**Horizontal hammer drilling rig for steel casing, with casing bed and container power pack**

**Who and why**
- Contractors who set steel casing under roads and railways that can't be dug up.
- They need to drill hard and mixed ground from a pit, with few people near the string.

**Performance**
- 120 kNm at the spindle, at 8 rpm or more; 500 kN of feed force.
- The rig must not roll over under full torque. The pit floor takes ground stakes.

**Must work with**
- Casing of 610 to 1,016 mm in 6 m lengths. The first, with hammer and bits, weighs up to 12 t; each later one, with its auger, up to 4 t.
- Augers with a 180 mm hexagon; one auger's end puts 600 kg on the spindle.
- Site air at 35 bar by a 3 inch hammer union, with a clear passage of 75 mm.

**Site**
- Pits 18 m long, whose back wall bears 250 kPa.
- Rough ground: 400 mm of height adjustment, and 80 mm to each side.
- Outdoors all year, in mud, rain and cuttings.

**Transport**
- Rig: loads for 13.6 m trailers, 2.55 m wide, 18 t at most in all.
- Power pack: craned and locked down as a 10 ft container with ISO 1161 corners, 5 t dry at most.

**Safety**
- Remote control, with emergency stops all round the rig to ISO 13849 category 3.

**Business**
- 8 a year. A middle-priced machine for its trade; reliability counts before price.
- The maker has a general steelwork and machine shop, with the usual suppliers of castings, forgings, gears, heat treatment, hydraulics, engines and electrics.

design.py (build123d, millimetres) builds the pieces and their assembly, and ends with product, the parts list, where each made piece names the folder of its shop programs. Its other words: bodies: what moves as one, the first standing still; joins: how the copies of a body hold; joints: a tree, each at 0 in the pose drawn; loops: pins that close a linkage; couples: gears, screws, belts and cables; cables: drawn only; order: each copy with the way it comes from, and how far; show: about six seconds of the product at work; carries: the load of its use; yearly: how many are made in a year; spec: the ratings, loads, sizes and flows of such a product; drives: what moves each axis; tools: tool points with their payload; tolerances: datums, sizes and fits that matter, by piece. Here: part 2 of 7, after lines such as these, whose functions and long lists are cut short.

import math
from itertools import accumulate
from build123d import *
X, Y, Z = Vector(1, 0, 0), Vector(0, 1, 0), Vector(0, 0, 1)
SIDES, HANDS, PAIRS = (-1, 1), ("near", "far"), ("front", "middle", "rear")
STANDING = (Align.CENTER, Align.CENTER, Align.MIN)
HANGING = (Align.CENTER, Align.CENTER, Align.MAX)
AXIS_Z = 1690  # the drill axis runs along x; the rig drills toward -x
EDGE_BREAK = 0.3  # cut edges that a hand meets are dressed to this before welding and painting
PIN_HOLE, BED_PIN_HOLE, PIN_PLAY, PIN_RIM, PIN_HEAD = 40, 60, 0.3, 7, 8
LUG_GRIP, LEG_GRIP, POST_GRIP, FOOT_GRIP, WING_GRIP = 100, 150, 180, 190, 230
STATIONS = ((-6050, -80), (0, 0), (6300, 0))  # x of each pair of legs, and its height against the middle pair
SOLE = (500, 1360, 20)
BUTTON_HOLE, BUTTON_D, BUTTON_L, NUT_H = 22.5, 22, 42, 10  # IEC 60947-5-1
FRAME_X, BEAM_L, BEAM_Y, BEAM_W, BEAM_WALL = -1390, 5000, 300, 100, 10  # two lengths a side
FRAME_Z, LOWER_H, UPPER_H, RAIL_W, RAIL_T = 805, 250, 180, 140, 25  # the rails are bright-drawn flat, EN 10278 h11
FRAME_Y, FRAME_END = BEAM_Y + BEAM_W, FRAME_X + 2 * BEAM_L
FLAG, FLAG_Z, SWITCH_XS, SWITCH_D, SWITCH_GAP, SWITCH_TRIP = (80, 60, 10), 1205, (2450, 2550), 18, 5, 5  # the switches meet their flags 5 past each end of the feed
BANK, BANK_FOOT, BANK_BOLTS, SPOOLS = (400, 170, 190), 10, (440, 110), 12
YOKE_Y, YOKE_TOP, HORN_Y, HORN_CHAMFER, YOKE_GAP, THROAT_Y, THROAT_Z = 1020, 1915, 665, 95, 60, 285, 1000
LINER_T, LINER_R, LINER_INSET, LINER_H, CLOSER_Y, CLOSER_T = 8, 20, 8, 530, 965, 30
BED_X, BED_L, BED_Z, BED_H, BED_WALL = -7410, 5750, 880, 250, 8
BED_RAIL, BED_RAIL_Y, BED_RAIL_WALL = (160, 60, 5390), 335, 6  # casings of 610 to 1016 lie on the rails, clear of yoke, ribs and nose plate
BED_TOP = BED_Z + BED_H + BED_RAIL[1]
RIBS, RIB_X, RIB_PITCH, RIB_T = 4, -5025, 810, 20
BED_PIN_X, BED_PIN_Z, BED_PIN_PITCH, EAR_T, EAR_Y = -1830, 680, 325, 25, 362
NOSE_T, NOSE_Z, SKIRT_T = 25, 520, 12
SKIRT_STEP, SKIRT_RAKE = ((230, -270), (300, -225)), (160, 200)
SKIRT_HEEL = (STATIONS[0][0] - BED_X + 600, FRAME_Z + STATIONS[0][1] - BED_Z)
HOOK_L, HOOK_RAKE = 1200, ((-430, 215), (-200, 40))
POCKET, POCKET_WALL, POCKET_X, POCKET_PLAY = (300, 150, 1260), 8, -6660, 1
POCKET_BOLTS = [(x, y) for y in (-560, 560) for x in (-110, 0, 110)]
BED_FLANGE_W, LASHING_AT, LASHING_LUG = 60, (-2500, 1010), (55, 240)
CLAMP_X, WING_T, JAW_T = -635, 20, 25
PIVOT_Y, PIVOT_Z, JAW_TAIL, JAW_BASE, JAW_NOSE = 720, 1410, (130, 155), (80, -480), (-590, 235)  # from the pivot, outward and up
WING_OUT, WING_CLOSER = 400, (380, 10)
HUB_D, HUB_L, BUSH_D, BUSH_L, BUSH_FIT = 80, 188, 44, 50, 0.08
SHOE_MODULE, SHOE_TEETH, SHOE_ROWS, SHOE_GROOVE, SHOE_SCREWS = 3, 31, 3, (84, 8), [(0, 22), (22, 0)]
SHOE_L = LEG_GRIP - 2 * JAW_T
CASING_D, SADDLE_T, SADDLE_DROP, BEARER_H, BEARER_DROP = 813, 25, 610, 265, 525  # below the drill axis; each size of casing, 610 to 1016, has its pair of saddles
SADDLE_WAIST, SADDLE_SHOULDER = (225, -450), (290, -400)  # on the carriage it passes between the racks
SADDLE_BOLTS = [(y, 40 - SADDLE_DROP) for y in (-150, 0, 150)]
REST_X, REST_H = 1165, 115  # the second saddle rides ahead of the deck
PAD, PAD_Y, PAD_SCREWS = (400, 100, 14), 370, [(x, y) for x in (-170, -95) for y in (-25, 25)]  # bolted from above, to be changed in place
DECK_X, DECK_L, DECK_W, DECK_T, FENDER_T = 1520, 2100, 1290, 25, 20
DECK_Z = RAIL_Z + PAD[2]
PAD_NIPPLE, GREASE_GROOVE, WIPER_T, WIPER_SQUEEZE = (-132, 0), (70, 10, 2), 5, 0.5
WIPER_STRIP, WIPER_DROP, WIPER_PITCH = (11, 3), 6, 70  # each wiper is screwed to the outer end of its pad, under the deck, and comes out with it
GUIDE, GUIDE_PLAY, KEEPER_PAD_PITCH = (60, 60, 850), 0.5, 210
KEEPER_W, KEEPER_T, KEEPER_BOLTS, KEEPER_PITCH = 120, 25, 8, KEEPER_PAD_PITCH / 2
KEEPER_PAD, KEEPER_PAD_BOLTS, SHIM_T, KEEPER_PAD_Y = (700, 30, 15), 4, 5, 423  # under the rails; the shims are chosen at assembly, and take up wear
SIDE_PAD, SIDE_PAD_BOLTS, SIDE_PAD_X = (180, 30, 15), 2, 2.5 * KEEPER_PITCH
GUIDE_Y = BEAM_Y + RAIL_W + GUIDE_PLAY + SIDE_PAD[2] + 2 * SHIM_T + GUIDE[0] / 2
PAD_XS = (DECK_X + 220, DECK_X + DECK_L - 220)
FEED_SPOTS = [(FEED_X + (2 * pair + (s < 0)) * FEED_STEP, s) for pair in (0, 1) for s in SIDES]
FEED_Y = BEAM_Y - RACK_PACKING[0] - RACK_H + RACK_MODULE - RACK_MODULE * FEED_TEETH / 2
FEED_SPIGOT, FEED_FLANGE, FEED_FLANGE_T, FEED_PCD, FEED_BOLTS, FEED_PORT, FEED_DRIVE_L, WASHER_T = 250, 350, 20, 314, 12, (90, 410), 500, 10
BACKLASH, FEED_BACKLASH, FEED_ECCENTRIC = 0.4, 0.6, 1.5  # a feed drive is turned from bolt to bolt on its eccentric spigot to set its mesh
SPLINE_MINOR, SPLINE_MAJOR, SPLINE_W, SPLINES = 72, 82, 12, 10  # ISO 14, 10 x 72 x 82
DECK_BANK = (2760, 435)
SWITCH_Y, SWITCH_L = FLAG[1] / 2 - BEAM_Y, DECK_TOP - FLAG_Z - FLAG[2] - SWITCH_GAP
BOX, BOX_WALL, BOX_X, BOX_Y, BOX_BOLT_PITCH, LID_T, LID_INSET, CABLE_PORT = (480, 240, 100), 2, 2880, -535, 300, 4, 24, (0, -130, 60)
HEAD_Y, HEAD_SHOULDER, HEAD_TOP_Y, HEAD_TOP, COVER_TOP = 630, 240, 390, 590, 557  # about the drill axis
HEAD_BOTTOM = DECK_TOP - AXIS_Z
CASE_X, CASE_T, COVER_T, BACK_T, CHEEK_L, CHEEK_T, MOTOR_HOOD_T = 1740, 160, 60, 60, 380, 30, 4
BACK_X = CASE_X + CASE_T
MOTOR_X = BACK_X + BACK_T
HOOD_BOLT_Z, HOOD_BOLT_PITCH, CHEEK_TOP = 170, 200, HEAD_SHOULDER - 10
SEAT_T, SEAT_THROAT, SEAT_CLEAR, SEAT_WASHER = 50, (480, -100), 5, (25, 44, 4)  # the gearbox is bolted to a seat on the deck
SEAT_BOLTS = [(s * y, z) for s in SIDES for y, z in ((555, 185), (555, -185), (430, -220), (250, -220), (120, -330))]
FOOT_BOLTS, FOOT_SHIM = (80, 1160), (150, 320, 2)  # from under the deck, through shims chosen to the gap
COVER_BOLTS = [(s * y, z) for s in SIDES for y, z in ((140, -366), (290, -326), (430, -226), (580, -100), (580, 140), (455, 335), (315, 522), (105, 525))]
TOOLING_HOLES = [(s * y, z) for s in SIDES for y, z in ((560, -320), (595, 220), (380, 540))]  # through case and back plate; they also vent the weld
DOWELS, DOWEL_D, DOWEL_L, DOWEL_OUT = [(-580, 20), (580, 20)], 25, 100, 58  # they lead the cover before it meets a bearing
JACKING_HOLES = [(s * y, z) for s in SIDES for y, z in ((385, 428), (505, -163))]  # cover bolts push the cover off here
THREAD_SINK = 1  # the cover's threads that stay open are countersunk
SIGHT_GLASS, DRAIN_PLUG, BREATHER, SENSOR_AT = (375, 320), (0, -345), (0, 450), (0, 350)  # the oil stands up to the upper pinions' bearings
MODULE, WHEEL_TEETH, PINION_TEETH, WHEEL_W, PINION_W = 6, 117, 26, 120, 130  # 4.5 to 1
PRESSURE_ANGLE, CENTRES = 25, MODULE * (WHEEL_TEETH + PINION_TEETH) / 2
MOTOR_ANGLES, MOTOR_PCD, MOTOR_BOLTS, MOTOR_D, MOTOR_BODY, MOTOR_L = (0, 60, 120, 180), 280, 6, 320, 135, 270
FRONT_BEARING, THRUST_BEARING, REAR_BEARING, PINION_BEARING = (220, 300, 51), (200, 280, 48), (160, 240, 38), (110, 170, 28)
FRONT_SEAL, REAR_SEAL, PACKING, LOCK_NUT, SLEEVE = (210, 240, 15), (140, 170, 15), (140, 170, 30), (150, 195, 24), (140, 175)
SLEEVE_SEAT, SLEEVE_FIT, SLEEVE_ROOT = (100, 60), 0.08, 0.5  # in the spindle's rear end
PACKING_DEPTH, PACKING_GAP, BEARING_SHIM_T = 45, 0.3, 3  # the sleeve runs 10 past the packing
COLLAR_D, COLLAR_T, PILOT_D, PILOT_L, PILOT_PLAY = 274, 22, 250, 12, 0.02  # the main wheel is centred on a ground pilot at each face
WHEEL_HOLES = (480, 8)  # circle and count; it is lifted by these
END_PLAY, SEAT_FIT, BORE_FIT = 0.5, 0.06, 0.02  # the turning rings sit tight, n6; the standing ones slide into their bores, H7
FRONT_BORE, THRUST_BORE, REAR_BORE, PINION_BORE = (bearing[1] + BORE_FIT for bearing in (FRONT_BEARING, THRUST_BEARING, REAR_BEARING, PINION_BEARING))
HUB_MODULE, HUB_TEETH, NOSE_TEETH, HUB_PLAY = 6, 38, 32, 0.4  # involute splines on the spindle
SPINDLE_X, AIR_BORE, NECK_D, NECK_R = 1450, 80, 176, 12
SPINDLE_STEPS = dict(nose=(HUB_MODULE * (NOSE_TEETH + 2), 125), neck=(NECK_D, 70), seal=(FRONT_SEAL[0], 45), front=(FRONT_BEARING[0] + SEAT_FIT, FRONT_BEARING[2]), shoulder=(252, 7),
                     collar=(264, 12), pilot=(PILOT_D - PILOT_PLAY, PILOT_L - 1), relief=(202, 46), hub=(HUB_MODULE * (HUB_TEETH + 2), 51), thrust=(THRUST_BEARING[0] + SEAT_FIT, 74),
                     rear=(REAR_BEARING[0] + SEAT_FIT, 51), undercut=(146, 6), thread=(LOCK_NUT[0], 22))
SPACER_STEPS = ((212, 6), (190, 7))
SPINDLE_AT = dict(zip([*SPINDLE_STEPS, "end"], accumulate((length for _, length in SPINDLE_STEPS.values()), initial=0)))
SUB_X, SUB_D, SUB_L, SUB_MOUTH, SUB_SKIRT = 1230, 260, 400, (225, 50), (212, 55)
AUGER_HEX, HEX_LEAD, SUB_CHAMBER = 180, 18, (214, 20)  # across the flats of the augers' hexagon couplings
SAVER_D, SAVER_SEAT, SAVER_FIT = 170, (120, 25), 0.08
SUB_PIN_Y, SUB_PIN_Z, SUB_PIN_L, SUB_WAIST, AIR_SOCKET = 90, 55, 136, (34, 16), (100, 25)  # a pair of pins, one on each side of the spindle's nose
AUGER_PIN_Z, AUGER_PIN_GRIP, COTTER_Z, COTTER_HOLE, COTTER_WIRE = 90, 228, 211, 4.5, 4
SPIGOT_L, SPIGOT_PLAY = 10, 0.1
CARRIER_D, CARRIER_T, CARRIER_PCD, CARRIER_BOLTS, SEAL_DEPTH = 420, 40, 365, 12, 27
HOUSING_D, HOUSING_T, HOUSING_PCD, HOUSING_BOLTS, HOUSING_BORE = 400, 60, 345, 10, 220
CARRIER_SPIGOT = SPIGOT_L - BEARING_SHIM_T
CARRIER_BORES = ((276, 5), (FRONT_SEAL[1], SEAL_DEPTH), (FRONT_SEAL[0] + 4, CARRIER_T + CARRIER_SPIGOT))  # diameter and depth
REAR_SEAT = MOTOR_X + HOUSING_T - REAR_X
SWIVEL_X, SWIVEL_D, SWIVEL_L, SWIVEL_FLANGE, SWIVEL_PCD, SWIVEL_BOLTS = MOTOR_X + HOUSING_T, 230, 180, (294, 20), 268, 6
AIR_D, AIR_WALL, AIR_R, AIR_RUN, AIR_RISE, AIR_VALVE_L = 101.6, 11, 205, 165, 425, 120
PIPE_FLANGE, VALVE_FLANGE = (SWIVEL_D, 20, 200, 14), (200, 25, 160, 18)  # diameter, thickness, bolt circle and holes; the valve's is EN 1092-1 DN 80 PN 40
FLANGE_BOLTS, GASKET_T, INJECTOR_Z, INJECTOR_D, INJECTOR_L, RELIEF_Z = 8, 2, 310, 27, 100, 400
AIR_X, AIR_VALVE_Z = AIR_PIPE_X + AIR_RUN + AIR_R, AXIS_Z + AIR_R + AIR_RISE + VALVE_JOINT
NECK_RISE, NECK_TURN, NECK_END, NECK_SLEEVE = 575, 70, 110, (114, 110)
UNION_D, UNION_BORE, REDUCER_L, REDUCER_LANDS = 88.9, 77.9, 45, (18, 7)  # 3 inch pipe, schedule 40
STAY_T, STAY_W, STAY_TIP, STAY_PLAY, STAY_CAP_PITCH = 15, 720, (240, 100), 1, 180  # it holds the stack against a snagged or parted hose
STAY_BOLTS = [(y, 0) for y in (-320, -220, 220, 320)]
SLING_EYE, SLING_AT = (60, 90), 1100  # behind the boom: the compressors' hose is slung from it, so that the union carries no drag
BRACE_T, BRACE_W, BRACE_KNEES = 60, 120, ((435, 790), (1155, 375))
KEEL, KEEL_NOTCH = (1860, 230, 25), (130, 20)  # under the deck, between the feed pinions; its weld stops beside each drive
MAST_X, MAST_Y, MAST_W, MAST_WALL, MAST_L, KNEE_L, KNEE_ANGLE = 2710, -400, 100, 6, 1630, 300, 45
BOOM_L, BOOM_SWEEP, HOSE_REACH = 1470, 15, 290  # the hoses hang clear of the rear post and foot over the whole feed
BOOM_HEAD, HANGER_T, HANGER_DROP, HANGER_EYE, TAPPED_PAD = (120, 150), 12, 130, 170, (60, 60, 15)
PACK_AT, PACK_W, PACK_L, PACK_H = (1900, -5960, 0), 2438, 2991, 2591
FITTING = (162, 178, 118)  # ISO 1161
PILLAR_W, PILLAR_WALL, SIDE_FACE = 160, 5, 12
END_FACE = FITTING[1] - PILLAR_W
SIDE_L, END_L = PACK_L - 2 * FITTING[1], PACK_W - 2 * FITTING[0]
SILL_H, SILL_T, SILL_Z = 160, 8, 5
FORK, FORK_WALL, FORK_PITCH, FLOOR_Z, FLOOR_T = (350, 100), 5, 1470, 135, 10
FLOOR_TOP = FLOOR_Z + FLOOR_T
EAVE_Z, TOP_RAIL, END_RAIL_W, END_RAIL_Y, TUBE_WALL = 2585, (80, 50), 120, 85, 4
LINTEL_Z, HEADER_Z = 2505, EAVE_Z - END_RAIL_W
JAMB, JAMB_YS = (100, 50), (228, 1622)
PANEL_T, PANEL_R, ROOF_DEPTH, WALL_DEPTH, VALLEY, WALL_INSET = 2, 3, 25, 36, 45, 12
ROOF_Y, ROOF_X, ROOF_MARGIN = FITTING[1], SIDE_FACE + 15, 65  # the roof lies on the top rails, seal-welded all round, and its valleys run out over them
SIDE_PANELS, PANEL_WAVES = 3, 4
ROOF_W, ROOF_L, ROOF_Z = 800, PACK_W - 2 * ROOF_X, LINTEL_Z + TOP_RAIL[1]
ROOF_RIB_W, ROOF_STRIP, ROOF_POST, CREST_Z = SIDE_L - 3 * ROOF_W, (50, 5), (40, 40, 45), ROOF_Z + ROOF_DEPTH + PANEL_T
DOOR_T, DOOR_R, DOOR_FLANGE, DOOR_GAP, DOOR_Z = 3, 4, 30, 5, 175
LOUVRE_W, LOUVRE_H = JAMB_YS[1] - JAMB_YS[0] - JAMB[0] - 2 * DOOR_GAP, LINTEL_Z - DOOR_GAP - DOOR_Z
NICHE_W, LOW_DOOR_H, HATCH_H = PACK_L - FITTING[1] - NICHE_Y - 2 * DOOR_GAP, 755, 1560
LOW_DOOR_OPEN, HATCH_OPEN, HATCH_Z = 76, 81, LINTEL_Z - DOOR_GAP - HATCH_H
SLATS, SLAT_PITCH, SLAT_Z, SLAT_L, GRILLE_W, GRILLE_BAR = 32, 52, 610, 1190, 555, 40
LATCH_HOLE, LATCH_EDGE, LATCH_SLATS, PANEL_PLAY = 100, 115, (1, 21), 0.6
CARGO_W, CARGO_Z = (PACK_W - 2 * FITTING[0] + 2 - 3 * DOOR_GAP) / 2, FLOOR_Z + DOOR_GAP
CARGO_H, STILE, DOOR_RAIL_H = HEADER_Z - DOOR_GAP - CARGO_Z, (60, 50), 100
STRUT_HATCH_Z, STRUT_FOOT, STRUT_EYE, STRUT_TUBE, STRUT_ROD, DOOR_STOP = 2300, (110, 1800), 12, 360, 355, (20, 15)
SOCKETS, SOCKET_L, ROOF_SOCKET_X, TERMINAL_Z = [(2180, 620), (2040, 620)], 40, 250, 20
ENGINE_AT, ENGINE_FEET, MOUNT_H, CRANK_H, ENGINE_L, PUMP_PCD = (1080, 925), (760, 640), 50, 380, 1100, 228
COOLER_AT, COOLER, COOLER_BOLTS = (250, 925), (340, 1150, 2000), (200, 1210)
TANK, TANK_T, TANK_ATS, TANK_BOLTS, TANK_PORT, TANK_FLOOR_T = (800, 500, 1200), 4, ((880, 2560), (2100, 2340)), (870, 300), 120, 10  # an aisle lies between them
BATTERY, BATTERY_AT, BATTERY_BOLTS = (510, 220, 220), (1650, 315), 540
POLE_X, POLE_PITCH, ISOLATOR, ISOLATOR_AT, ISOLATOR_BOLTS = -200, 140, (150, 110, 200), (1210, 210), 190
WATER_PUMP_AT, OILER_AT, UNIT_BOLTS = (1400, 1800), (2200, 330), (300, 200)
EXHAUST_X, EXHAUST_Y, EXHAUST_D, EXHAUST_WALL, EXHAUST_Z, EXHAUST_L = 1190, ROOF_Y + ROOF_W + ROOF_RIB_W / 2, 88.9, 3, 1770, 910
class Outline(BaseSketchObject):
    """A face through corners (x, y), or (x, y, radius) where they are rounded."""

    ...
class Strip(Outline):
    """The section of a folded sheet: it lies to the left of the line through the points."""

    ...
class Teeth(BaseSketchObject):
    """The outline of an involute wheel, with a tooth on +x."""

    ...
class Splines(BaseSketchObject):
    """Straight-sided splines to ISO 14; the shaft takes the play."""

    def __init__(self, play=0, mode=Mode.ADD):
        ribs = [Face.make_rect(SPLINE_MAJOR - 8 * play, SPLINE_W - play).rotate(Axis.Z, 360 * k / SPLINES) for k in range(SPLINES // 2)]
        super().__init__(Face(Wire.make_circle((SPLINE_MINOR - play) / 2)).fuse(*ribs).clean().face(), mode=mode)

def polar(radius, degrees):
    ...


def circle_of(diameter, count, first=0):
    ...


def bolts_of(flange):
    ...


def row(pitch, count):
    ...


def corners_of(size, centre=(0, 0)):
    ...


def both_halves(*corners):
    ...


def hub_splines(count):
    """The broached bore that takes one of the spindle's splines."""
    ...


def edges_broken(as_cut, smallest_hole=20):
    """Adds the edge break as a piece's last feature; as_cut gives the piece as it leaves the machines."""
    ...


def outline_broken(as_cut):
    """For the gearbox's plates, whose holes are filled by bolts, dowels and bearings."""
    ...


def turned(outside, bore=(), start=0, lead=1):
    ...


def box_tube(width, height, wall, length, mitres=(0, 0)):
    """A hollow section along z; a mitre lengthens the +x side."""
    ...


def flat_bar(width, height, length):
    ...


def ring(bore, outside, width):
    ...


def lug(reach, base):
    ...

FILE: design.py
@edges_broken
def make_bed_rail():
    return box_tube(*BED_RAIL[:2], BED_RAIL_WALL, BED_RAIL[2])


@edges_broken
def make_bed_rib():
    with BuildPart() as piece:
        with BuildSketch():
            Outline(*both_halves((BEAM_Y, 20), (BEAM_Y, BED_H), (BEAM_Y - 25, BED_H), (0, THROAT_Z - BED_Z - 10, 300)))
        extrude(amount=RIB_T)
    return piece.part


@edges_broken
def make_hook_plate():
    with BuildPart() as piece:
        with BuildSketch():
            Outline((170, -90, 30), (170, 440), (-920, 440, 10), (-920, 390, 10), (-HOOK_L, 390, 20), (-HOOK_L, HOOK_RAKE[0][1], 20), (*HOOK_RAKE[0], 120), (*HOOK_RAKE[1], 80), (-160, -90, 60))
            with Locations((0, 0), (0, BED_PIN_PITCH)):
                Circle(BED_PIN_HOLE / 2, mode=Mode.SUBTRACT)
        extrude(amount=EAR_T)
    return piece.part


@edges_broken
def make_bed_skirt():
    end, top = (heel + rake for heel, rake in zip(SKIRT_HEEL, SKIRT_RAKE))
    a, b = (POCKET_X - BED_X + s * (POCKET[0] / 2 + POCKET_PLAY) for s in SIDES)
    with BuildPart() as piece:
        with BuildSketch():
            Outline((0, SKIRT_STEP[0][1]), *[(*corner, 60) for corner in SKIRT_STEP], (a, SKIRT_STEP[1][1]), (a, 0), (b, 0), (b, SKIRT_HEEL[1]), (*SKIRT_HEEL, 40), (end, top), (0, top))
        extrude(amount=SKIRT_T)
    return piece.part


def edge_flange(points, radius):
    """Stiffens the lower edge of a side plate."""
    with BuildPart() as piece:
        with BuildSketch():
            Strip(points, LINER_T, radius)
        extrude(amount=BED_FLANGE_W / 2, both=True)
    return piece.part


@edges_broken
def make_nose_flange():
    return edge_flange([(POCKET_X - BED_X - POCKET[0] / 2 - 10, SKIRT_STEP[1][1]), *SKIRT_STEP[::-1], (5, SKIRT_STEP[0][1])], 60)


@edges_broken
def make_skirt_flange():
    (x, z), (run, rise) = SKIRT_HEEL, SKIRT_RAKE
    return edge_flange([(x + 0.75 * run, z + 0.75 * rise), (x, z), (STATIONS[0][0] - BED_X + SOLE[0] / 2 + 5, z)], 40)


@edges_broken
def make_hook_flange():
    (a, top), (b, low) = HOOK_RAKE
    return edge_flange([(b + 0.2 * (a - b), low + 0.2 * (top - low)), (a, top), (25 - HOOK_L, top)], 120 - LINER_T)


def make_lashing_lug():
    return lug(*LASHING_LUG)


@edges_broken
def make_bed_pocket():
    with BuildPart() as piece:
        add(box_tube(*POCKET[:2], POCKET_WALL, POCKET[2]))
        with BuildSketch(Plane.XZ), Locations((0, POCKET[2] / 2)), Locations(*POCKET_BOLTS):
            Circle(12 / 2)
        extrude(amount=-POCKET[1], mode=Mode.SUBTRACT)
    return piece.part


@edges_broken
def make_nose_plate():
    top = BED_TOP - NOSE_Z
    with BuildPart() as piece:
        with BuildSketch():
            Outline(*both_halves((400, 0, 30), (550, 160, 30), (550, top + 90, 45), (440, top + 90, 45), (420, top, 20), (THROAT_Y, top, 10), (235, THROAT_Z - NOSE_Z, 130)))
            with Locations(*both_halves((490, top + 25))):  # lifting eyes
                Circle(25, mode=Mode.SUBTRACT)
        extrude(amount=NOSE_T)
    return piece.part


# Casing clamp: a new casing lies in line on two saddles, its tail on the carriage's. The jaws hold it down on the frame's while it is welded on; the ground holds the string


@edges_broken
def make_clamp_wing():
    beam = FRAME_Y - PIVOT_Y
    with BuildPart() as piece:
        with BuildSketch():
            Outline((beam, -580), (beam + 70, -650, 30), (15, -650, 40), (WING_OUT, -360, 40), (WING_OUT, 70, 20), (-80, 70, 50), (-170, -220, 60), (beam, -220))
            with Locations((230, -150)):
                RectangleRounded(180, 300, 30, mode=Mode.SUBTRACT)
            with Locations((0, 0), JAW_BASE):
                Circle(PIN_HOLE / 2, mode=Mode.SUBTRACT)
        extrude(amount=WING_T)
    return piece.part


@edges_broken
def make_wing_closer():
    return flat_bar(WING_GRIP - 2 * WING_T, WING_CLOSER[1], WING_CLOSER[0])


@edges_broken
def make_jaw_plate():
    with BuildPart() as piece:
        with BuildSketch():
            Outline((-70, -65, 50), (70, -65, 50), (220, 130, 40), (220, 240, 60), (-20, 390, 100), (-470, 390, 80), (-620, 280, 20), (-620, 205, 25), (-230, 205, 150), (-70, 70, 80))
            Circle(HUB_D / 2 + 0.02, mode=Mode.SUBTRACT)
            with Locations(JAW_TAIL):
                Circle(PIN_HOLE / 2, mode=Mode.SUBTRACT)
            with Locations(JAW_NOSE), Locations(*SHOE_SCREWS):
                Circle(17 / 2, mode=Mode.SUBTRACT)
        extrude(amount=JAW_T)
    return piece.part


@edges_broken
def make_jaw_back():
    with BuildPart() as piece:
        with BuildSketch():
            Strip([(200, 240), (-25, 380), (-465, 380), (-570, 303)], LINER_T, LINER_R)
        extrude(amount=LEG_GRIP - 2 * JAW_T)
    return piece.part


def hub_blank():
    return turned([(HUB_D, HUB_L)], [(BUSH_D, HUB_L)])


def make_jaw_hub():
    with BuildPart() as piece:
        add(hub_blank())
        with BuildSketch(Plane.YZ), Locations((0, HUB_L / 2)):  # grease nipple
            Circle(10 / 2)
        extrude(amount=-HUB_D, mode=Mode.SUBTRACT)
    return piece.part


def shoe_blank():
    land = (SHOE_MODULE * (SHOE_TEETH + 2), (SHOE_L + SHOE_GROOVE[1]) / SHOE_ROWS - SHOE_GROOVE[1])
    return turned([land, SHOE_GROOVE] * (SHOE_ROWS - 1) + [land])


def make_jaw_shoe():
    """A hardened die with rows of teeth that bite into the casing."""
    with BuildPart() as piece:
        add(shoe_blank())
        with BuildSketch():
            Circle(SHOE_MODULE * SHOE_TEETH)
            Teeth(SHOE_MODULE, SHOE_TEETH, tip=1.1, mode=Mode.SUBTRACT)
        extrude(amount=SHOE_L, mode=Mode.SUBTRACT)
        with BuildSketch(Plane.XY, Plane.XY.offset(SHOE_L)), Locations(*SHOE_SCREWS):
            Circle(16 / 2)
        extrude(amount=34, both=True, mode=Mode.SUBTRACT)
    return piece.part


def bearer(width, height):
    with BuildPart() as piece:
        with Locations((0, -BEARER_DROP - height / 2)):
            Box(width, height, SADDLE_T, align=STANDING)
        with Locations(*SADDLE_BOLTS):
            Hole(20 / 2)
    return piece.part


@edges_broken
def make_saddle_bearer():
    return bearer(2 * BEAM_Y, BEARER_H)


def make_rest_bearer():
    return bearer(2 * SADDLE_WAIST[0], REST_H)


def make_rest_arm():
    """Reaches forward from under the deck, below the largest casing."""
    tip, end, top = REST_X + 2 * SADDLE_T - DECK_X, MOTOR_X + SEAT_T - DECK_X, AXIS_Z - BEARER_DROP - DECK_Z
    with BuildPart() as piece:
        with BuildSketch():
            Outline((tip, top), (tip, top - REST_H), (100, top - REST_H, 100), (end, -40), (end, 0), (10, 0), (10, top, 50))
        extrude(amount=SADDLE_T)
    return piece.part


@edges_broken
def make_casing_saddle():
    with BuildPart() as piece:
        with BuildSketch():
            Outline(*both_halves((SADDLE_WAIST[0], -SADDLE_DROP, 20), (*SADDLE_WAIST, 20), (*SADDLE_SHOULDER, 20), (SADDLE_SHOULDER[0], -0.38 * CASING_D, 10)))
            Circle(CASING_D / 2, mode=Mode.SUBTRACT)
            with Locations(*SADDLE_BOLTS):
                Circle(22 / 2, mode=Mode.SUBTRACT)
        extrude(amount=SADDLE_T)
    return piece.part


# Carriage


@edges_broken
def make_deck():
    with BuildPart() as piece:
        with BuildSketch():
            nose = GUIDE_Y + GUIDE[0] / 2 + 15
            half = [(0, nose, 20), (120, nose, 20), (200, DECK_W / 2, 20), (DECK_L, DECK_W / 2, 40)]
            Outline(*half, *[(x, -y, r) for x, y, r in half[::-1]])
        extrude(amount=DECK_T)
        with Locations(*[(x - s * FEED_ECCENTRIC - DECK_X, s * FEED_Y) for x, s in FEED_SPOTS]):
            Hole(FEED_SPIGOT / 2)
            with Locations(*circle_of(FEED_PCD, FEED_BOLTS, 15)):
                Hole(16 / 2)
        with Locations(*[(x - DECK_X, s * PAD_Y) for x in PAD_XS for s in SIDES]):
            with Locations(*PAD_SCREWS):
                Hole(11 / 2)
            with Locations(PAD_NIPPLE):
                Hole(10 / 2)
        with Locations(*corners_of(BANK_BOLTS, (DECK_BANK[0] - DECK_X, DECK_BANK[1]))):
            Hole(10 / 2)
        with Locations((BOX_X - DECK_X, BOX_Y - BOX[2] / 2)), GridLocations(BOX_BOLT_PITCH, 0, 2, 1):
            Hole(11 / 2)
        with Locations(*corners_of(FOOT_BOLTS, (CASE_X + CASE_T / 2 - DECK_X, 0))):
            Hole(26 / 2)
        with Locations(*[(x - DECK_X, SWITCH_Y) for x in SWITCH_XS]):
            Hole(SWITCH_D / 2)
    return piece.part


def make_slide_pad():
    with BuildPart() as piece:
        Box(*PAD, align=HANGING)
        with Locations(*PAD_SCREWS):
            Hole(10 / 2)
        with Locations(PAD_NIPPLE):
            Hole(8.5 / 2)
        with BuildSketch(), Locations(PAD_NIPPLE):
            SlotCenterToCenter(*GREASE_GROOVE[:2], rotation=90)
        extrude(amount=-GREASE_GROOVE[2], mode=Mode.SUBTRACT)
        with Locations(*[Plane((s * PAD[0] / 2, 0, WIPER_DROP - PAD[2]), x_dir=Y, z_dir=s * X) for s in SIDES]), GridLocations(WIPER_PITCH, 0, 2, 1):
            Hole(5 / 2, 13)
    return piece.part


def make_rail_wiper():
    with BuildPart() as piece:
        Box(RAIL_W, PAD[2] + WIPER_SQUEEZE, WIPER_T, align=(Align.CENTER, Align.MAX, Align.MIN))
        with Locations((0, -WIPER_DROP)), GridLocations(WIPER_PITCH, 0, 2, 1):
            Hole(5.5 / 2)
    return piece.part


def make_wiper_strip():
    with BuildPart() as piece:
        with BuildSketch(), Locations((0, -WIPER_DROP)):
            RectangleRounded(RAIL_W, WIPER_STRIP[0], 2)
            with GridLocations(WIPER_PITCH, 0, 2, 1):
                Circle(5.5 / 2, mode=Mode.SUBTRACT)
        extrude(amount=WIPER_STRIP[1])
    return piece.part


def make_guide_bar():
    with BuildPart() as piece:
        Box(*GUIDE)
        with BuildSketch(Plane.XZ), GridLocations(0, KEEPER_PITCH, 1, KEEPER_BOLTS):
            Circle(24 / 2)
        extrude(amount=GUIDE[1], both=True, mode=Mode.SUBTRACT)
        with BuildSketch(Plane.YZ), Locations((0, SIDE_PAD_X)), GridLocations(0, KEEPER_PITCH, 1, SIDE_PAD_BOLTS):
            Circle(11 / 2)
        extrude(amount=GUIDE[0], both=True, mode=Mode.SUBTRACT)
    return piece.part


def make_guide_block():
    """Carries a side pad on the far rail's inner edge."""
    with BuildPart() as piece:
        Box(*GUIDE[:2], SIDE_PAD[0])
        with BuildSketch(Plane.YZ), GridLocations(0, KEEPER_PITCH, 1, SIDE_PAD_BOLTS):
            Circle(11 / 2)
        extrude(amount=GUIDE[0], both=True, mode=Mode.SUBTRACT)
    return piece.part


def guide_strip(pad, thickness, hole, pitch, bolts):
    with BuildPart() as piece:
        Box(*pad[:2], thickness, align=HANGING)
        with GridLocations(pitch, 0, bolts, 1):
            Hole(hole / 2)
        Hole(8 / 2)  # for grease
    return piece.part


def make_side_pad():
    return guide_strip(SIDE_PAD, SIDE_PAD[2], 10, KEEPER_PITCH, SIDE_PAD_BOLTS)


def make_guide_shim():
    return guide_strip(SIDE_PAD, SHIM_T, 12, KEEPER_PITCH, SIDE_PAD_BOLTS)


def make_keeper_pad():
    return guide_strip(KEEPER_PAD, KEEPER_PAD[2], 10, KEEPER_PAD_PITCH, KEEPER_PAD_BOLTS)


def make_keeper_shim():
    return guide_strip(KEEPER_PAD, SHIM_T, 12, KEEPER_PAD_PITCH, KEEPER_PAD_BOLTS)


@edges_broken
def make_rail_keeper():
    with BuildPart() as piece:
        with BuildSketch(), Locations((0, (GUIDE[0] - KEEPER_W) / 2)):
            RectangleRounded(GUIDE[2], KEEPER_W, 15)
        extrude(amount=KEEPER_T)
        with GridLocations(KEEPER_PITCH, 0, KEEPER_BOLTS, 1):
            Hole(26 / 2)
        with Locations((0, KEEPER_PAD_Y - GUIDE_Y)):
            Hole(10 / 2)
            with GridLocations(KEEPER_PAD_PITCH, 0, KEEPER_PAD_BOLTS, 1):
                Hole(11 / 2)
    return piece.part


def make_pinion_retainer():
    return ring(22, 110, WASHER_T)


def make_box_fender():
    with BuildPart() as piece:
        with BuildSketch():
            Outline((0, 0), (-100, 0), (-260, -215, 10), (0, -215, 10))
        extrude(amount=FENDER_T)
    return piece.part


@edges_broken
def make_head_brace():
    """Leads the feed force from the head's cheek down to the rear of the deck."""
    (x, top), (end, z) = BRACE_KNEES
    with BuildPart() as piece:
        with BuildSketch():
            Outline((0, 0), (0, top, 10), (x, top, 20), (end, z, 20), (end, 0), (end - BRACE_W, 0), (end - BRACE_W, z - 70, 40), (x - 30, top - BRACE_W, 40),
                    (BRACE_T + BRACE_W, top - BRACE_W, 40), (BRACE_T, top - 2 * BRACE_W, 40), (BRACE_T, 0))
            with Locations((90, top - 80)):  # shackle hole
                Circle(20, mode=Mode.SUBTRACT)
        extrude(amount=BRACE_T)
    return piece.part


def make_keel():
    length, depth, thickness = KEEL
    with BuildPart() as piece:
        with BuildSketch():
            Outline((0, 0), (0, -depth, 60), (length, -depth, 60), (length, 0))
            with Locations(*[(x - CASE_X, 0) for x, _ in FEED_SPOTS]):
                SlotOverall(KEEL_NOTCH[0], 2 * KEEL_NOTCH[1], mode=Mode.SUBTRACT)
        extrude(amount=thickness)
    return piece.part


def make_mast():
    return box_tube(MAST_W, MAST_W, MAST_WALL, MAST_L, (0, KNEE_ANGLE / 2))


def make_mast_knee():
    return box_tube(MAST_W, MAST_W, MAST_WALL, KNEE_L, (KNEE_ANGLE / 2, 45 - KNEE_ANGLE / 2))


def make_boom():
    return box_tube(MAST_W, MAST_W, MAST_WALL, BOOM_L, (45 - KNEE_ANGLE / 2, 0))


def make_boom_head():
    with BuildPart() as piece:
        with BuildSketch():
            RectangleRounded(*BOOM_HEAD, 15)
        extrude(amount=HANGER_T)
    return piece.part


def make_hose_hanger():
    with BuildPart() as piece:
        with BuildSketch():
            rim = HANGER_EYE / 2 + 25
            Outline(*both_halves((rim, -rim, 100), (rim, 50, 80), (35, HANGER_DROP)))
            Circle(HANGER_EYE / 2, mode=Mode.SUBTRACT)
        extrude(amount=HANGER_T)
    return piece.part


def make_sling_eye():
    return lug(*SLING_EYE)


def tapped_plate(length):
    with BuildPart() as piece:
        with BuildSketch():
            RectangleRounded(TAPPED_PAD[0], length, 8)
        extrude(amount=TAPPED_PAD[2])
        Hole(10 / 2)
    return piece.part


def make_tapped_pad():
    return tapped_plate(TAPPED_PAD[1])


# Rotary head: plates lie about the drill axis, with z toward the rear.
# Case and back plate are welded to one flat block and stress-relieved. It is faced and bored by itself, and all its seats are then ground in one set-up with the dowelled cover on.
# Nothing is welded to it after that: it is bolted to the finished carriage.

HEAD_OUTLINE = both_halves((HEAD_Y, HEAD_BOTTOM + FOOT_SHIM[2]), (HEAD_Y, HEAD_SHOULDER, 20), (HEAD_TOP_Y, HEAD_TOP, 20))
PINION_SEATS = [polar(CENTRES, angle) for angle in MOTOR_ANGLES]


@outline_broken
def make_gear_case():
    with BuildPart() as piece:
        with BuildSketch():
            Outline(*HEAD_OUTLINE)
            Outline(*both_halves((0, -427, 366), (545, -100, 100), (545, 150, 100), (300, 490, 100)), mode=Mode.SUBTRACT)  # oil bath
        extrude(amount=CASE_T)
        with Locations(Plane.XY.rotated((0, 180, 0))):
            with Locations(*COVER_BOLTS):
                Hole(20 / 2, 40)
            with Locations(*DOWELS):
                Hole(DOWEL_D / 2)
            with Locations(*TOOLING_HOLES):
                Hole(8 / 2)
        with Locations(Plane((0, HEAD_BOTTOM + FOOT_SHIM[2], CASE_T / 2), x_dir=Z, z_dir=-Y)), GridLocations(*FOOT_BOLTS, 2, 2):
            Hole(24 / 2, 48)
    return piece.part


@outline_broken
def make_back_plate():
    with BuildPart() as piece:
        with BuildSketch():
            Outline(*HEAD_OUTLINE)
        extrude(amount=BACK_T)
        with Locations((0, 0, BACK_T)):
            Hole(THRUST_BORE / 2)
            with Locations(*circle_of(HOUSING_PCD, HOUSING_BOLTS)):
                Hole(20 / 2, 40)
            with Locations(*TOOLING_HOLES):
                Hole(8 / 2)
            with Locations(*SEAT_BOLTS):
                Hole(24 / 2, 48)
            with Locations(SENSOR_AT):
                Hole(12 / 2)
            with Locations(*PINION_SEATS):
                Hole(PINION_BORE / 2)
                with Locations(*circle_of(MOTOR_PCD, MOTOR_BOLTS, 30)):
                    Hole(16 / 2, 33)
        chamfer([e for e in piece.edges().filter_by(GeomType.CIRCLE).group_by(Axis.Z)[-1] if e.radius > 50], 1)
        with Locations(Plane((0, HEAD_TOP, BACK_T / 2), x_dir=X, z_dir=Y)):  # lifting eye and air stay
            Hole(24 / 2, 48)
            with Locations(*STAY_BOLTS):
                Hole(20 / 2, 40)
    return piece.part


@outline_broken
def make_case_cover():
    with BuildPart() as piece:
        with BuildSketch():
            Outline(*both_halves((255, HEAD_BOTTOM + 2, 30), (612, -132, 30), (612, 172, 30), (335, COVER_TOP, 30)))
        extrude(amount=COVER_T)
        with Locations((0, 0, COVER_T)):
            Hole(FRONT_BORE / 2)
            with Locations(*PINION_SEATS):
                Hole(PINION_BORE / 2, PINION_BEARING[2])
                Hole(PINION_BORE / 2 - 10, PINION_BEARING[2] + 3)  # clears the inner ring
            with Locations(*COVER_BOLTS):
                Hole(22 / 2)
            with Locations(*DOWELS):
                Hole(DOWEL_D / 2)
            with Locations(SIGHT_GLASS, DRAIN_PLUG, BREATHER):
                Hole(24 / 2)
        chamfer([e for e in piece.edges().filter_by(GeomType.CIRCLE).group_by(Axis.Z)[-1] if e.radius > 50], 1)
        with Locations(Plane.XY.rotated((0, 180, 0))):
            with Locations(*circle_of(CARRIER_PCD, CARRIER_BOLTS)):
                Hole(16 / 2, 33)
            with Locations(*JACKING_HOLES):
                CounterSinkHole(20 / 2, 20 / 2 + THREAD_SINK, counter_sink_angle=90)
        with Locations(Plane((0, COVER_TOP, COVER_T / 2), z_dir=Y)):  # the head's eye lifts the cover here
            CounterSinkHole(24 / 2, 24 / 2 + THREAD_SINK, 48, 90)
    return piece.part


def make_head_seat():
    """Ties the cheeks together across the deck, and takes the gearbox's thrust and torque."""
    with BuildPart() as piece:
        with BuildSketch():
            Outline(*both_halves((HEAD_Y, HEAD_BOTTOM), (HEAD_Y, CHEEK_TOP), (SEAT_THROAT[0], CHEEK_TOP, 20), SEAT_THROAT))
            Circle(HOUSING_D / 2 + SEAT_CLEAR, mode=Mode.SUBTRACT)
            with Locations(*PINION_SEATS):
                Circle(MOTOR_D / 2 + SEAT_CLEAR, mode=Mode.SUBTRACT)
        extrude(amount=SEAT_T)
        with Locations(*SEAT_BOLTS):
            Hole(25 / 2)
    return piece.part


def make_foot_shim():
    with BuildPart() as piece:
        with Locations((0, 40 - FOOT_SHIM[1] / 2)):
            Box(*FOOT_SHIM, align=STANDING)
        with GridLocations(FOOT_BOLTS[0], 0, 2, 1):
            Hole(26 / 2)
    return piece.part


@edges_broken
def make_head_cheek():
    with BuildPart() as piece:
        with BuildSketch():
            Outline((SEAT_T, HEAD_BOTTOM), (CHEEK_L, HEAD_BOTTOM), (CHEEK_L, CHEEK_TOP), (SEAT_T, CHEEK_TOP))
        extrude(amount=CHEEK_T)
        with Locations((CHEEK_L / 2, HOOD_BOLT_Z)), GridLocations(HOOD_BOLT_PITCH, 0, 2, 1):
            Hole(10 / 2)
    return piece.part


@edges_broken
def make_motor_hood():
    with BuildPart() as piece:
        with BuildSketch():
            Strip(both_halves((-HEAD_Y, HOOD_BOLT_Z - 30), (-HEAD_Y, HEAD_SHOULDER), (-HEAD_TOP_Y, HEAD_TOP - MOTOR_HOOD_T - 2)), MOTOR_HOOD_T, 6)
        extrude(amount=CHEEK_L / 2 - 2, both=True)
        with BuildSketch(Plane.YZ), Locations((HOOD_BOLT_Z, 0)), GridLocations(0, HOOD_BOLT_PITCH, 1, 2):
            Circle(12 / 2)
        extrude(amount=HEAD_Y + MOTOR_HOOD_T, both=True, mode=Mode.SUBTRACT)
    return piece.part

def make_main_wheel():
    """After hardening a gear grinder finishes its flanks and the pinions' to ISO 1328 grade 6, and crowns the pinions'."""
    with BuildPart() as piece:
        with BuildSketch():
            Teeth(MODULE, WHEEL_TEETH, pressure_angle=PRESSURE_ANGLE)
            Outline(*hub_splines(HUB_TEETH), mode=Mode.SUBTRACT)
        extrude(amount=WHEEL_W)
        with Locations((0, 0, 0), (0, 0, WHEEL_W)):
            Cylinder(PILOT_D / 2, 2 * PILOT_L, mode=Mode.SUBTRACT)
        with Locations(*circle_of(*WHEEL_HOLES)):
            Hole(24 / 2)
    return piece.part


def pinion_blank():
    journal, shoulder = (PINION_BEARING[0] + SEAT_FIT, PINION_BEARING[2]), (130, (CASE_T - END_PLAY - PINION_W) / 2)
    steps = [journal, shoulder, (MODULE * (PINION_TEETH + 2), PINION_W), shoulder, journal]
    length = sum(step[1] for step in steps)
    return turned(steps, [(SPLINE_MINOR, length)], -length / 2)


def make_head_pinion():
    with BuildPart() as piece:
        add(pinion_blank())
        with BuildSketch():
            Circle(MODULE * PINION_TEETH)
            Teeth(MODULE, PINION_TEETH, tip=1.1, pressure_angle=PRESSURE_ANGLE, mode=Mode.SUBTRACT)
            Splines()
        extrude(amount=CASE_T, both=True, mode=Mode.SUBTRACT)
    return piece.part


def spindle_blank():
    return turned(list(SPINDLE_STEPS.values()), [SAVER_SEAT, (AIR_BORE, SPINDLE_AT["end"] - SAVER_SEAT[1] - SLEEVE_SEAT[1]), SLEEVE_SEAT])


def make_spindle():
    with BuildPart() as piece:
        add(spindle_blank())
        fillet([e for e in piece.edges().filter_by(GeomType.CIRCLE) if abs(e.radius - NECK_D / 2) < 0.01], NECK_R)
        for step, count in (("nose", NOSE_TEETH), ("hub", HUB_TEETH)):
            with BuildSketch(Plane.XY.offset(SPINDLE_AT[step])):
                Circle(COLLAR_D)
                Teeth(HUB_MODULE, count, backlash=HUB_PLAY, tip=1.1, mode=Mode.SUBTRACT)
            extrude(amount=SPINDLE_STEPS[step][1] + NECK_R, mode=Mode.SUBTRACT)
        with BuildSketch(Plane.YZ), Locations(*[(s * SUB_PIN_Y, SUB_PIN_Z) for s in SIDES]):
            Circle(PIN_HOLE / 2)
        extrude(amount=SUB_D, both=True, mode=Mode.SUBTRACT)
    return piece.part


def sub_blank():
    """A cone of 45 degrees leads the auger's hexagon into its socket."""
    bore = SAVER_D + 4
    with BuildPart() as piece:
        add(turned([(SUB_D, SUB_L)], [SUB_MOUTH, (bore, SUB_L - SUB_MOUTH[1] - SUB_SKIRT[1]), SUB_SKIRT], lead=2))
        with Locations((0, 0, SUB_MOUTH[1])):
            Cone(bore / 2 + HEX_LEAD, bore / 2, HEX_LEAD, align=STANDING, mode=Mode.SUBTRACT)
    return piece.part


def make_drive_sub():
    """Splined and pinned to the spindle. The auger's hexagon plugs into it and butts on the saver, whose socket takes its sealed air spigot."""
    nose = SPINDLE_X - SUB_X
    with BuildPart() as piece:
        add(sub_blank())
        with Locations((0, 0, nose)):
            Cylinder(SUB_CHAMBER[0] / 2, SUB_CHAMBER[1], align=HANGING, mode=Mode.SUBTRACT)
        with BuildSketch():
            RegularPolygon(AUGER_HEX / 2, 6, major_radius=False)
        extrude(amount=nose, mode=Mode.SUBTRACT)
        with BuildSketch(Plane.XY.offset(nose)):
            Outline(*hub_splines(NOSE_TEETH))
        extrude(amount=SUB_L, mode=Mode.SUBTRACT)
        with BuildSketch(Plane.YZ), Locations((0, nose - AUGER_PIN_Z), (0, nose + SUB_PIN_Z)), GridLocations(2 * SUB_PIN_Y, 0, 2, 1):
            Circle(PIN_HOLE / 2)
        extrude(amount=SUB_D, both=True, mode=Mode.SUBTRACT)
        fillet(piece.faces().sort_by(SortBy.AREA)[-1].inner_wires().edges(), EDGE_BREAK)
        with BuildSketch(Plane.XZ), Locations((0, nose + SUB_PIN_Z)):
            Circle(12 / 2)
        extrude(amount=SUB_D, both=True, mode=Mode.SUBTRACT)
    return piece.part


def make_sub_pin():
    """A set screw holds it by the waist."""
    land = (PIN_HOLE - PIN_PLAY, (SUB_PIN_L - SUB_WAIST[1]) / 2)
    return turned([land, SUB_WAIST, land])


def auger_pin_blank():
    return turned([(PIN_HOLE + 2 * PIN_RIM, PIN_HEAD), (PIN_HOLE - PIN_PLAY, AUGER_PIN_GRIP)], start=-PIN_HEAD)


def make_auger_pin():
    """Is drawn by hand for each auger, once its spring cotter is out."""
    with BuildPart() as piece:
        add(auger_pin_blank())
        with BuildSketch(Plane.XZ), Locations((0, COTTER_Z)):
            Circle(COTTER_HOLE / 2)
        extrude(amount=PIN_HOLE, both=True, mode=Mode.SUBTRACT)
    return piece.part


def make_spindle_saver():
    """Takes the auger's blows in place of the spindle's nose, and is changed when it is worn."""
    spigot = (SAVER_SEAT[0] + SAVER_FIT, SAVER_SEAT[1] - 1)
    return turned([(SAVER_D, SUB_CHAMBER[1]), spigot], [AIR_SOCKET, (AIR_BORE, SUB_CHAMBER[1] + spigot[1] - AIR_SOCKET[1])], -SUB_CHAMBER[1])


def make_thrust_collar():
    """The lock nut presses it on the main wheel, through the rear bearings' inner rings and the spacer."""
    pilot = SPINDLE_STEPS["pilot"]
    return turned([pilot, (COLLAR_D, COLLAR_T)], [(SPINDLE_STEPS["thrust"][0] + PILOT_PLAY, pilot[1] + COLLAR_T)], -pilot[1])


def make_bearing_spacer():
    return turned(SPACER_STEPS, [(REAR_BEARING[0] + 0.2, sum(length for _, length in SPACER_STEPS))], -SPACER_STEPS[0][1])


def make_bearing_shim():
    """Ground at assembly to the gap as measured, so that the spindle's two opposed bearings have 0.05 of preload."""
    return ring(CARRIER_BORES[0][0], FRONT_BEARING[1] - 0.5, BEARING_SHIM_T)


def sleeve_blank():
    spigot = (SLEEVE_SEAT[0] + SLEEVE_FIT, SLEEVE_SEAT[1] - 1)
    return turned([spigot, SLEEVE], [(AIR_BORE, spigot[1] + SLEEVE[1])], -spigot[1])


def make_wear_sleeve():
    """Carries the air from the swivel into the spindle. Its spigot goes in chilled, with anaerobic sealant, and the air's pressure holds it on its shoulder."""
    with BuildPart() as piece:
        add(sleeve_blank())
        fillet(piece.edges().filter_by(GeomType.CIRCLE).filter_by_position(Axis.Z, -0.1, 0.1).sort_by(SortBy.RADIUS)[0], SLEEVE_ROOT)
    return piece.part


def spigot_cap(diameter, thickness, spigot, bores, pcd, bolts, hole):
    """A round cap with a spigot on top; bores (diameter, depth) go in from the spigot."""
    with BuildPart() as piece:
        Cylinder(diameter / 2, thickness, align=STANDING)
        Cylinder((spigot[0] - SPIGOT_PLAY) / 2, thickness + spigot[1], align=STANDING)
        with Locations((0, 0, thickness + spigot[1])):
            for bore, depth in bores:
                Hole(bore / 2, depth)
        chamfer(piece.edges().group_by(Axis.Z)[-1], 1)
        with Locations(*circle_of(pcd, bolts)):
            Hole(hole / 2)
    return piece.part


def make_seal_carrier():
    with BuildPart() as piece:
        add(spigot_cap(CARRIER_D, CARRIER_T, (FRONT_BEARING[1], CARRIER_SPIGOT), CARRIER_BORES, CARRIER_PCD, CARRIER_BOLTS, 17.5))
        chamfer(piece.edges().filter_by(GeomType.CIRCLE).group_by(SortBy.RADIUS)[-1], EDGE_BREAK)
    return piece.part


def make_bearing_housing():
    with BuildPart() as piece:
        add(spigot_cap(HOUSING_D, HOUSING_T, (THRUST_BEARING[1], SPIGOT_L), [(HOUSING_BORE, HOUSING_T + SPIGOT_L)], HOUSING_PCD, HOUSING_BOLTS, 22))
        with Locations(Plane.XY.rotated((0, 180, 0))):
            Hole(REAR_BORE / 2, REAR_SEAT)
            with Locations(*circle_of(SWIVEL_PCD, SWIVEL_BOLTS)):
                Hole(12 / 2, 22)
        chamfer([e for e in piece.edges().group_by(Axis.Z)[0] if abs(e.radius - REAR_BORE / 2) < 0.01], 1)
    return piece.part


def make_air_swivel():
    """Its spigot holds the rear bearing's outer ring."""
    spigot = REAR_SEAT - REAR_BEARING[2]
    land = SWIVEL_L - SPIGOT_L - REAR_SEAL[2] - PACKING_DEPTH
    with BuildPart() as piece:
        add(turned([(REAR_BEARING[1] - SPIGOT_PLAY, spigot), SWIVEL_FLANGE, (SWIVEL_D, SWIVEL_L - SWIVEL_FLANGE[1])],
                   [(HOUSING_BORE - 10, spigot + SPIGOT_L), REAR_SEAL[1:], (SLEEVE[0] + 2 * PACKING_GAP, land), (PACKING[1], PACKING_DEPTH)], -spigot))
        with Locations(*circle_of(SWIVEL_PCD, SWIVEL_BOLTS)):
            Hole(13.5 / 2)
        with Locations((0, 0, SWIVEL_L)), Locations(*bolts_of(PIPE_FLANGE)):
            Hole(12 / 2, 22)
        with BuildSketch(Plane.XZ), Locations((0, SWIVEL_L / 2)):  # air that passes the packing leaves here, not by the gear case
            Circle(8 / 2)
        extrude(amount=SWIVEL_D, mode=Mode.SUBTRACT)
    return piece.part


def flange_ring(flange, bore, thickness):
    with BuildPart() as piece:
        add(ring(bore, flange[0], thickness))
        with Locations(*bolts_of(flange)):
            Hole(flange[3] / 2)
    return piece.part


def make_swivel_flange():
    return flange_ring(PIPE_FLANGE, AIR_D - 2 * AIR_WALL, PIPE_FLANGE[1])


def make_air_flange():
    return flange_ring(VALVE_FLANGE, AIR_D - 2 * AIR_WALL, VALVE_FLANGE[1])


def make_hose_collar():
    return turned([(AIR_D + 14, 20)], [(AIR_D + 0.2, 20)])  # the safety clamp of the compressors' hose hooks behind it


def make_neck_sleeve():
    return turned([NECK_SLEEVE], [(AIR_D + 0.4, NECK_SLEEVE[1])])


def make_air_reducer():
    """Brings the gooseneck to the union's size, for a full butt weld at each end."""
    large, small = REDUCER_LANDS
    return race((UNION_BORE, 0), (AIR_D, 0), (AIR_D, large), (UNION_D, REDUCER_L - small), (UNION_D, REDUCER_L), (UNION_BORE, REDUCER_L))


def pipe_fork(plate, way):
    """Slots a plate for the air pipe, open toward way on y, with a cap bolt on each side."""
    with BuildPart() as piece:
        with BuildSketch():
            add(plate)
            with Locations((0, way * AIR_D)):
                SlotCenterToCenter(2 * AIR_D, AIR_D + 2 * STAY_PLAY, rotation=90, mode=Mode.SUBTRACT)
        extrude(amount=STAY_T)
        with GridLocations(STAY_CAP_PITCH, 0, 2, 1):
            Hole((16 if way > 0 else 18) / 2)
    return piece.part


@edges_broken
def make_air_stay():
    """Two legs from the top of the back plate, on either side of the lifting eye, to a fork under the air valve."""
    root, (width, length) = BACK_X - AIR_X, STAY_TIP
    with BuildSketch() as plate:
        Outline(*both_halves((width / 2, length / 2, 20), (width / 2, -length / 2, 60), (STAY_W / 2, root + BACK_T, 20), (STAY_W / 2, root, 10), (STAY_W / 4, root, 10), (0, -length, 40)))
        with Locations((0, root + BACK_T / 2)), Locations(*STAY_BOLTS):
            Circle(22 / 2, mode=Mode.SUBTRACT)
    return pipe_fork(plate.sketch, 1)


def make_stay_cap():
    with BuildSketch() as plate, Locations((0, 40)):
        RectangleRounded(STAY_TIP[0], STAY_TIP[1] + 40, 20)
    return pipe_fork(plate.sketch, -1)


def bent_pipe(first, turn, second):
    """Starts up z and turns toward +x."""
    with BuildPart() as piece:
        with BuildLine(Plane.XZ):
            Line((0, 0), (0, first))
            arc = JernArc((0, first), (0, 1), AIR_R, -turn)
            Line(arc @ 1, arc @ 1 + (arc % 1) * second)
        with BuildSketch():
            Circle(AIR_D / 2)
            Circle(AIR_D / 2 - AIR_WALL, mode=Mode.SUBTRACT)
        sweep()
    return piece.part


def make_air_pipe():
    with BuildPart() as piece:
        add(bent_pipe(AIR_RUN, 90, AIR_RISE))
        with Locations((INJECTOR_Z, 0, AIR_RUN + AIR_R)):
            Cylinder(INJECTOR_D / 2, AIR_D, align=STANDING, mode=Mode.SUBTRACT)
        with BuildSketch(Plane.XZ), Locations((RELIEF_Z, AIR_RUN + AIR_R)):
            Circle(INJECTOR_D / 2)
        extrude(amount=AIR_D, mode=Mode.SUBTRACT)
    return piece.part


def make_gooseneck():
    return bent_pipe(NECK_RISE, NECK_TURN, NECK_END)


# Container


def make_pillar():
    return box_tube(PILLAR_W, PILLAR_W, PILLAR_WALL, PACK_H - 2 * FITTING[2])


@edges_broken
def make_side_sill():
    with BuildPart() as piece:
        with BuildSketch():
            Rectangle(SIDE_L, SILL_H, align=(Align.CENTER, Align.MIN))
            with Locations((0, FLOOR_Z - FORK[1] / 2 - SILL_Z)), GridLocations(FORK_PITCH, 0, 2, 1):
                RectangleRounded(FORK[0] - 2 * FORK_WALL, FORK[1] - 2 * FORK_WALL, FORK_WALL, mode=Mode.SUBTRACT)
        extrude(amount=SILL_T)
    return piece.part


def make_fork_tube():
    return box_tube(*FORK, FORK_WALL, PACK_W - 2 * SIDE_FACE)


def make_end_rail():
    return box_tube(END_RAIL_W, END_RAIL_W, TUBE_WALL, END_L)


def make_top_rail():
    return box_tube(*TOP_RAIL, TUBE_WALL, SIDE_L)


def make_jamb():
    return box_tube(*JAMB[::-1], TUBE_WALL, LINTEL_Z - FLOOR_TOP)


def make_door_stop():
    return flat_bar(*DOOR_STOP, HEADER_Z - FLOOR_TOP)


FLOOR_BOLTS = [*corners_of(COOLER_BOLTS, COOLER_AT), *corners_of(UNIT_BOLTS, WATER_PUMP_AT), *corners_of(UNIT_BOLTS, OILER_AT), *corners_of((BATTERY_BOLTS, BATTERY[1] + 20), BATTERY_AT),
               *[(ISOLATOR_AT[0] + x, ISOLATOR_AT[1]) for x in row(ISOLATOR_BOLTS, 2)]]
TANK_FEET = corners_of(TANK_BOLTS, TANK_ATS[0]) + corners_of(TANK_BOLTS[::-1], TANK_ATS[1])


def make_floor():
    side, notch, front = PACK_W / 2 - SIDE_FACE, END_L / 2 - 2, END_FACE + STILE[1]
    back = PACK_L - front
    with BuildPart() as piece:
        with BuildSketch(), Locations((PACK_W / 2, 0)):
            Outline(*both_halves((notch, front), (notch, FITTING[1]), (side, FITTING[1]), (side, PACK_L - FITTING[1]), (notch, PACK_L - FITTING[1]), (notch, back)))
        extrude(amount=FLOOR_T)
        with Locations(*FLOOR_BOLTS, *TANK_FEET, *corners_of(ENGINE_FEET, ENGINE_AT)):
            Hole(10 / 2)
    return piece.part


def corrugated(width, waves, depth, valley, length):
    """Folded sheet that begins and ends in the middle of a valley."""
    pitch, points = width / waves, []
    for k in range(waves):
        a, b = k * pitch + valley / 2, (k + 1) * pitch - valley / 2
        points += [(a, 0), (a + depth, depth), (b - depth, depth), (b, 0)]
    with BuildPart() as piece:
        with BuildSketch():
            Strip([(0, 0), *points, (width, 0)], PANEL_T, PANEL_R)
        extrude(amount=length)
    return piece.part


@edges_broken
def make_roof_rib():
    with BuildPart() as piece:
        add(corrugated(ROOF_RIB_W, 1, ROOF_DEPTH, VALLEY, ROOF_L))
        with BuildSketch(Plane.XZ):
            for x, d in ((EXHAUST_X, EXHAUST_D + 6), (ROOF_SOCKET_X, BUTTON_HOLE)):
                with Locations((ROOF_RIB_W / 2, x - ROOF_X)):
                    Circle(d / 2)
        extrude(amount=-2 * ROOF_DEPTH, mode=Mode.SUBTRACT)
    return piece.part


def make_rib_end():
    with BuildPart() as piece:
        with BuildSketch():
            Trapezoid(ROOF_RIB_W - VALLEY + 2 * PANEL_T, ROOF_DEPTH + PANEL_T, 45, align=(Align.CENTER, Align.MIN))
        extrude(amount=PANEL_T)
    return piece.part


def make_roof_panel():
    """Its pressed ribs die out before the flat margins."""
    pitch = ROOF_W / PANEL_WAVES
    with BuildPart() as piece:
        Box(ROOF_L, ROOF_W, PANEL_T, align=STANDING)
        for z, inset, mode in ((PANEL_T, 0, Mode.ADD), (0, PANEL_T, Mode.SUBTRACT)):
            with BuildSketch(Plane.XY.offset(z)), GridLocations(0, pitch, 1, PANEL_WAVES):
                RectangleRounded(ROOF_L - 2 * ROOF_MARGIN - inset, pitch - VALLEY - inset, 50 - inset / 2)
            extrude(amount=ROOF_DEPTH, taper=45, mode=mode)
    return piece.part


def make_roof_post():
    with BuildPart() as piece:
        Box(*ROOF_POST, align=STANDING)
        with Locations((0, 0, ROOF_POST[2])):
            Hole(10 / 2, 22)
    return piece.part


def make_roof_strip():
    return flat_bar(*ROOF_STRIP, END_L)


def flanged(width, height):
    """A sheet with two folded edges; its outer face lies in y = 0."""
    with BuildPart() as piece:
        with BuildSketch():
            Strip([(width, -DOOR_FLANGE), (width, 0), (0, 0), (0, -DOOR_FLANGE)], DOOR_T, DOOR_R)
        extrude(amount=height)
    return piece.part


@edges_broken
def make_side_panel():
    width = SIDE_L / SIDE_PANELS
    with BuildPart() as piece:
        add(flanged(width, LINTEL_Z - FLOOR_TOP))
        with BuildSketch(Plane.XZ), Locations((width / 2, 1400)), GridLocations(0, 110, 1, 12):  # cooling air comes in here
            SlotOverall(width - 200, 50)
        extrude(amount=DOOR_T, mode=Mode.SUBTRACT)
    return piece.part


def make_cooler_baffle():
    """Closes the louvre door's opening round the cooler, so that hot air can't come back to the fan."""
    with BuildPart() as piece:
        add(flanged(JAMB_YS[1] - JAMB_YS[0], LINTEL_Z - FLOOR_TOP))
        with BuildSketch(Plane.XZ), Locations((JAMB_YS[1] - COOLER_AT[1], 0)):
            RectangleRounded(COOLER[1] + 20, 2 * (COOLER[2] + 30), 5)
        extrude(amount=DOOR_T, mode=Mode.SUBTRACT)
    return piece.part


def door(width, height, latches):
    with BuildPart() as piece:
        add(flanged(width, height))
        with BuildSketch(Plane.XZ), Locations(*latches):
            Circle(LATCH_HOLE / 2)
        extrude(amount=DOOR_T, mode=Mode.SUBTRACT)
    return piece.part


LOUVRE_LATCHES = [(LOUVRE_W - LATCH_EDGE, SLAT_Z + (k + 0.5) * SLAT_PITCH) for k in LATCH_SLATS]
LOW_DOOR_LATCHES = [(NICHE_W - LATCH_EDGE, LOW_DOOR_H / 2)]
HATCH_LATCHES = [(LATCH_EDGE, LATCH_EDGE), (NICHE_W - LATCH_EDGE, LATCH_EDGE)]


@edges_broken
def make_louvre_door():
    height, land = SLATS * SLAT_PITCH, (170, 3 * SLAT_PITCH)
    with BuildPart() as piece:
        add(door(LOUVRE_W, LOUVRE_H, LOUVRE_LATCHES))
        with BuildSketch(Plane.XZ):
            with Locations((LOUVRE_W / 2, SLAT_Z + height / 2)), GridLocations(GRILLE_W + GRILLE_BAR, 0, 2, 1):
                RectangleRounded(GRILLE_W, height, 10)
            with Locations(*LOUVRE_LATCHES):
                RectangleRounded(*land, 20, mode=Mode.SUBTRACT)
            with Locations(LOUVRE_LATCHES[0]):  # the lower latch's land runs into the plain panel
                Rectangle(*land, align=(Align.CENTER, Align.MAX), mode=Mode.SUBTRACT)
        extrude(amount=DOOR_T, mode=Mode.SUBTRACT)
    return piece.part


def slat(length):
    with BuildPart() as piece:
        with BuildSketch():
            Strip([(0, 0), (0, 18), (-24, 44)], PANEL_T, PANEL_R)
        extrude(amount=length)
    return piece.part


@edges_broken
def make_slat():
    return slat(SLAT_L)


@edges_broken
def make_short_slat():
    return slat(SLAT_L - 150)  # ends beside a latch


@edges_broken
def make_low_door():
    return door(NICHE_W, LOW_DOOR_H, LOW_DOOR_LATCHES)


@edges_broken
def make_hatch():
    return door(NICHE_W, HATCH_H, HATCH_LATCHES)


@edges_broken
def make_hatch_rib():
    eye = (TAPPED_PAD[0] / 2, STRUT_HATCH_Z - HATCH_Z)  # for the gas spring
    with BuildPart() as piece:
        with BuildSketch():
            Outline((0, 40), (15, 40, 5), (eye[0] + 22, eye[1], 100), (15, HATCH_H - 20, 5), (0, HATCH_H - 20))
        extrude(amount=TAPPED_PAD[2])
        with Locations(eye):
            Hole(10 / 2)
    return piece.part


def make_spring_foot():
    return tapped_plate(200)


def make_door_stile():
    return box_tube(*STILE, DOOR_T, CARGO_H)


@edges_broken
def make_door_rail():
    return box_tube(STILE[1], DOOR_RAIL_H, DOOR_T, CARGO_W - 2 * STILE[0])


def make_door_skin():
    return corrugated(CARGO_H / 2 - DOOR_RAIL_H, 2, WALL_DEPTH, 3 * VALLEY, CARGO_W - 2 * STILE[0])
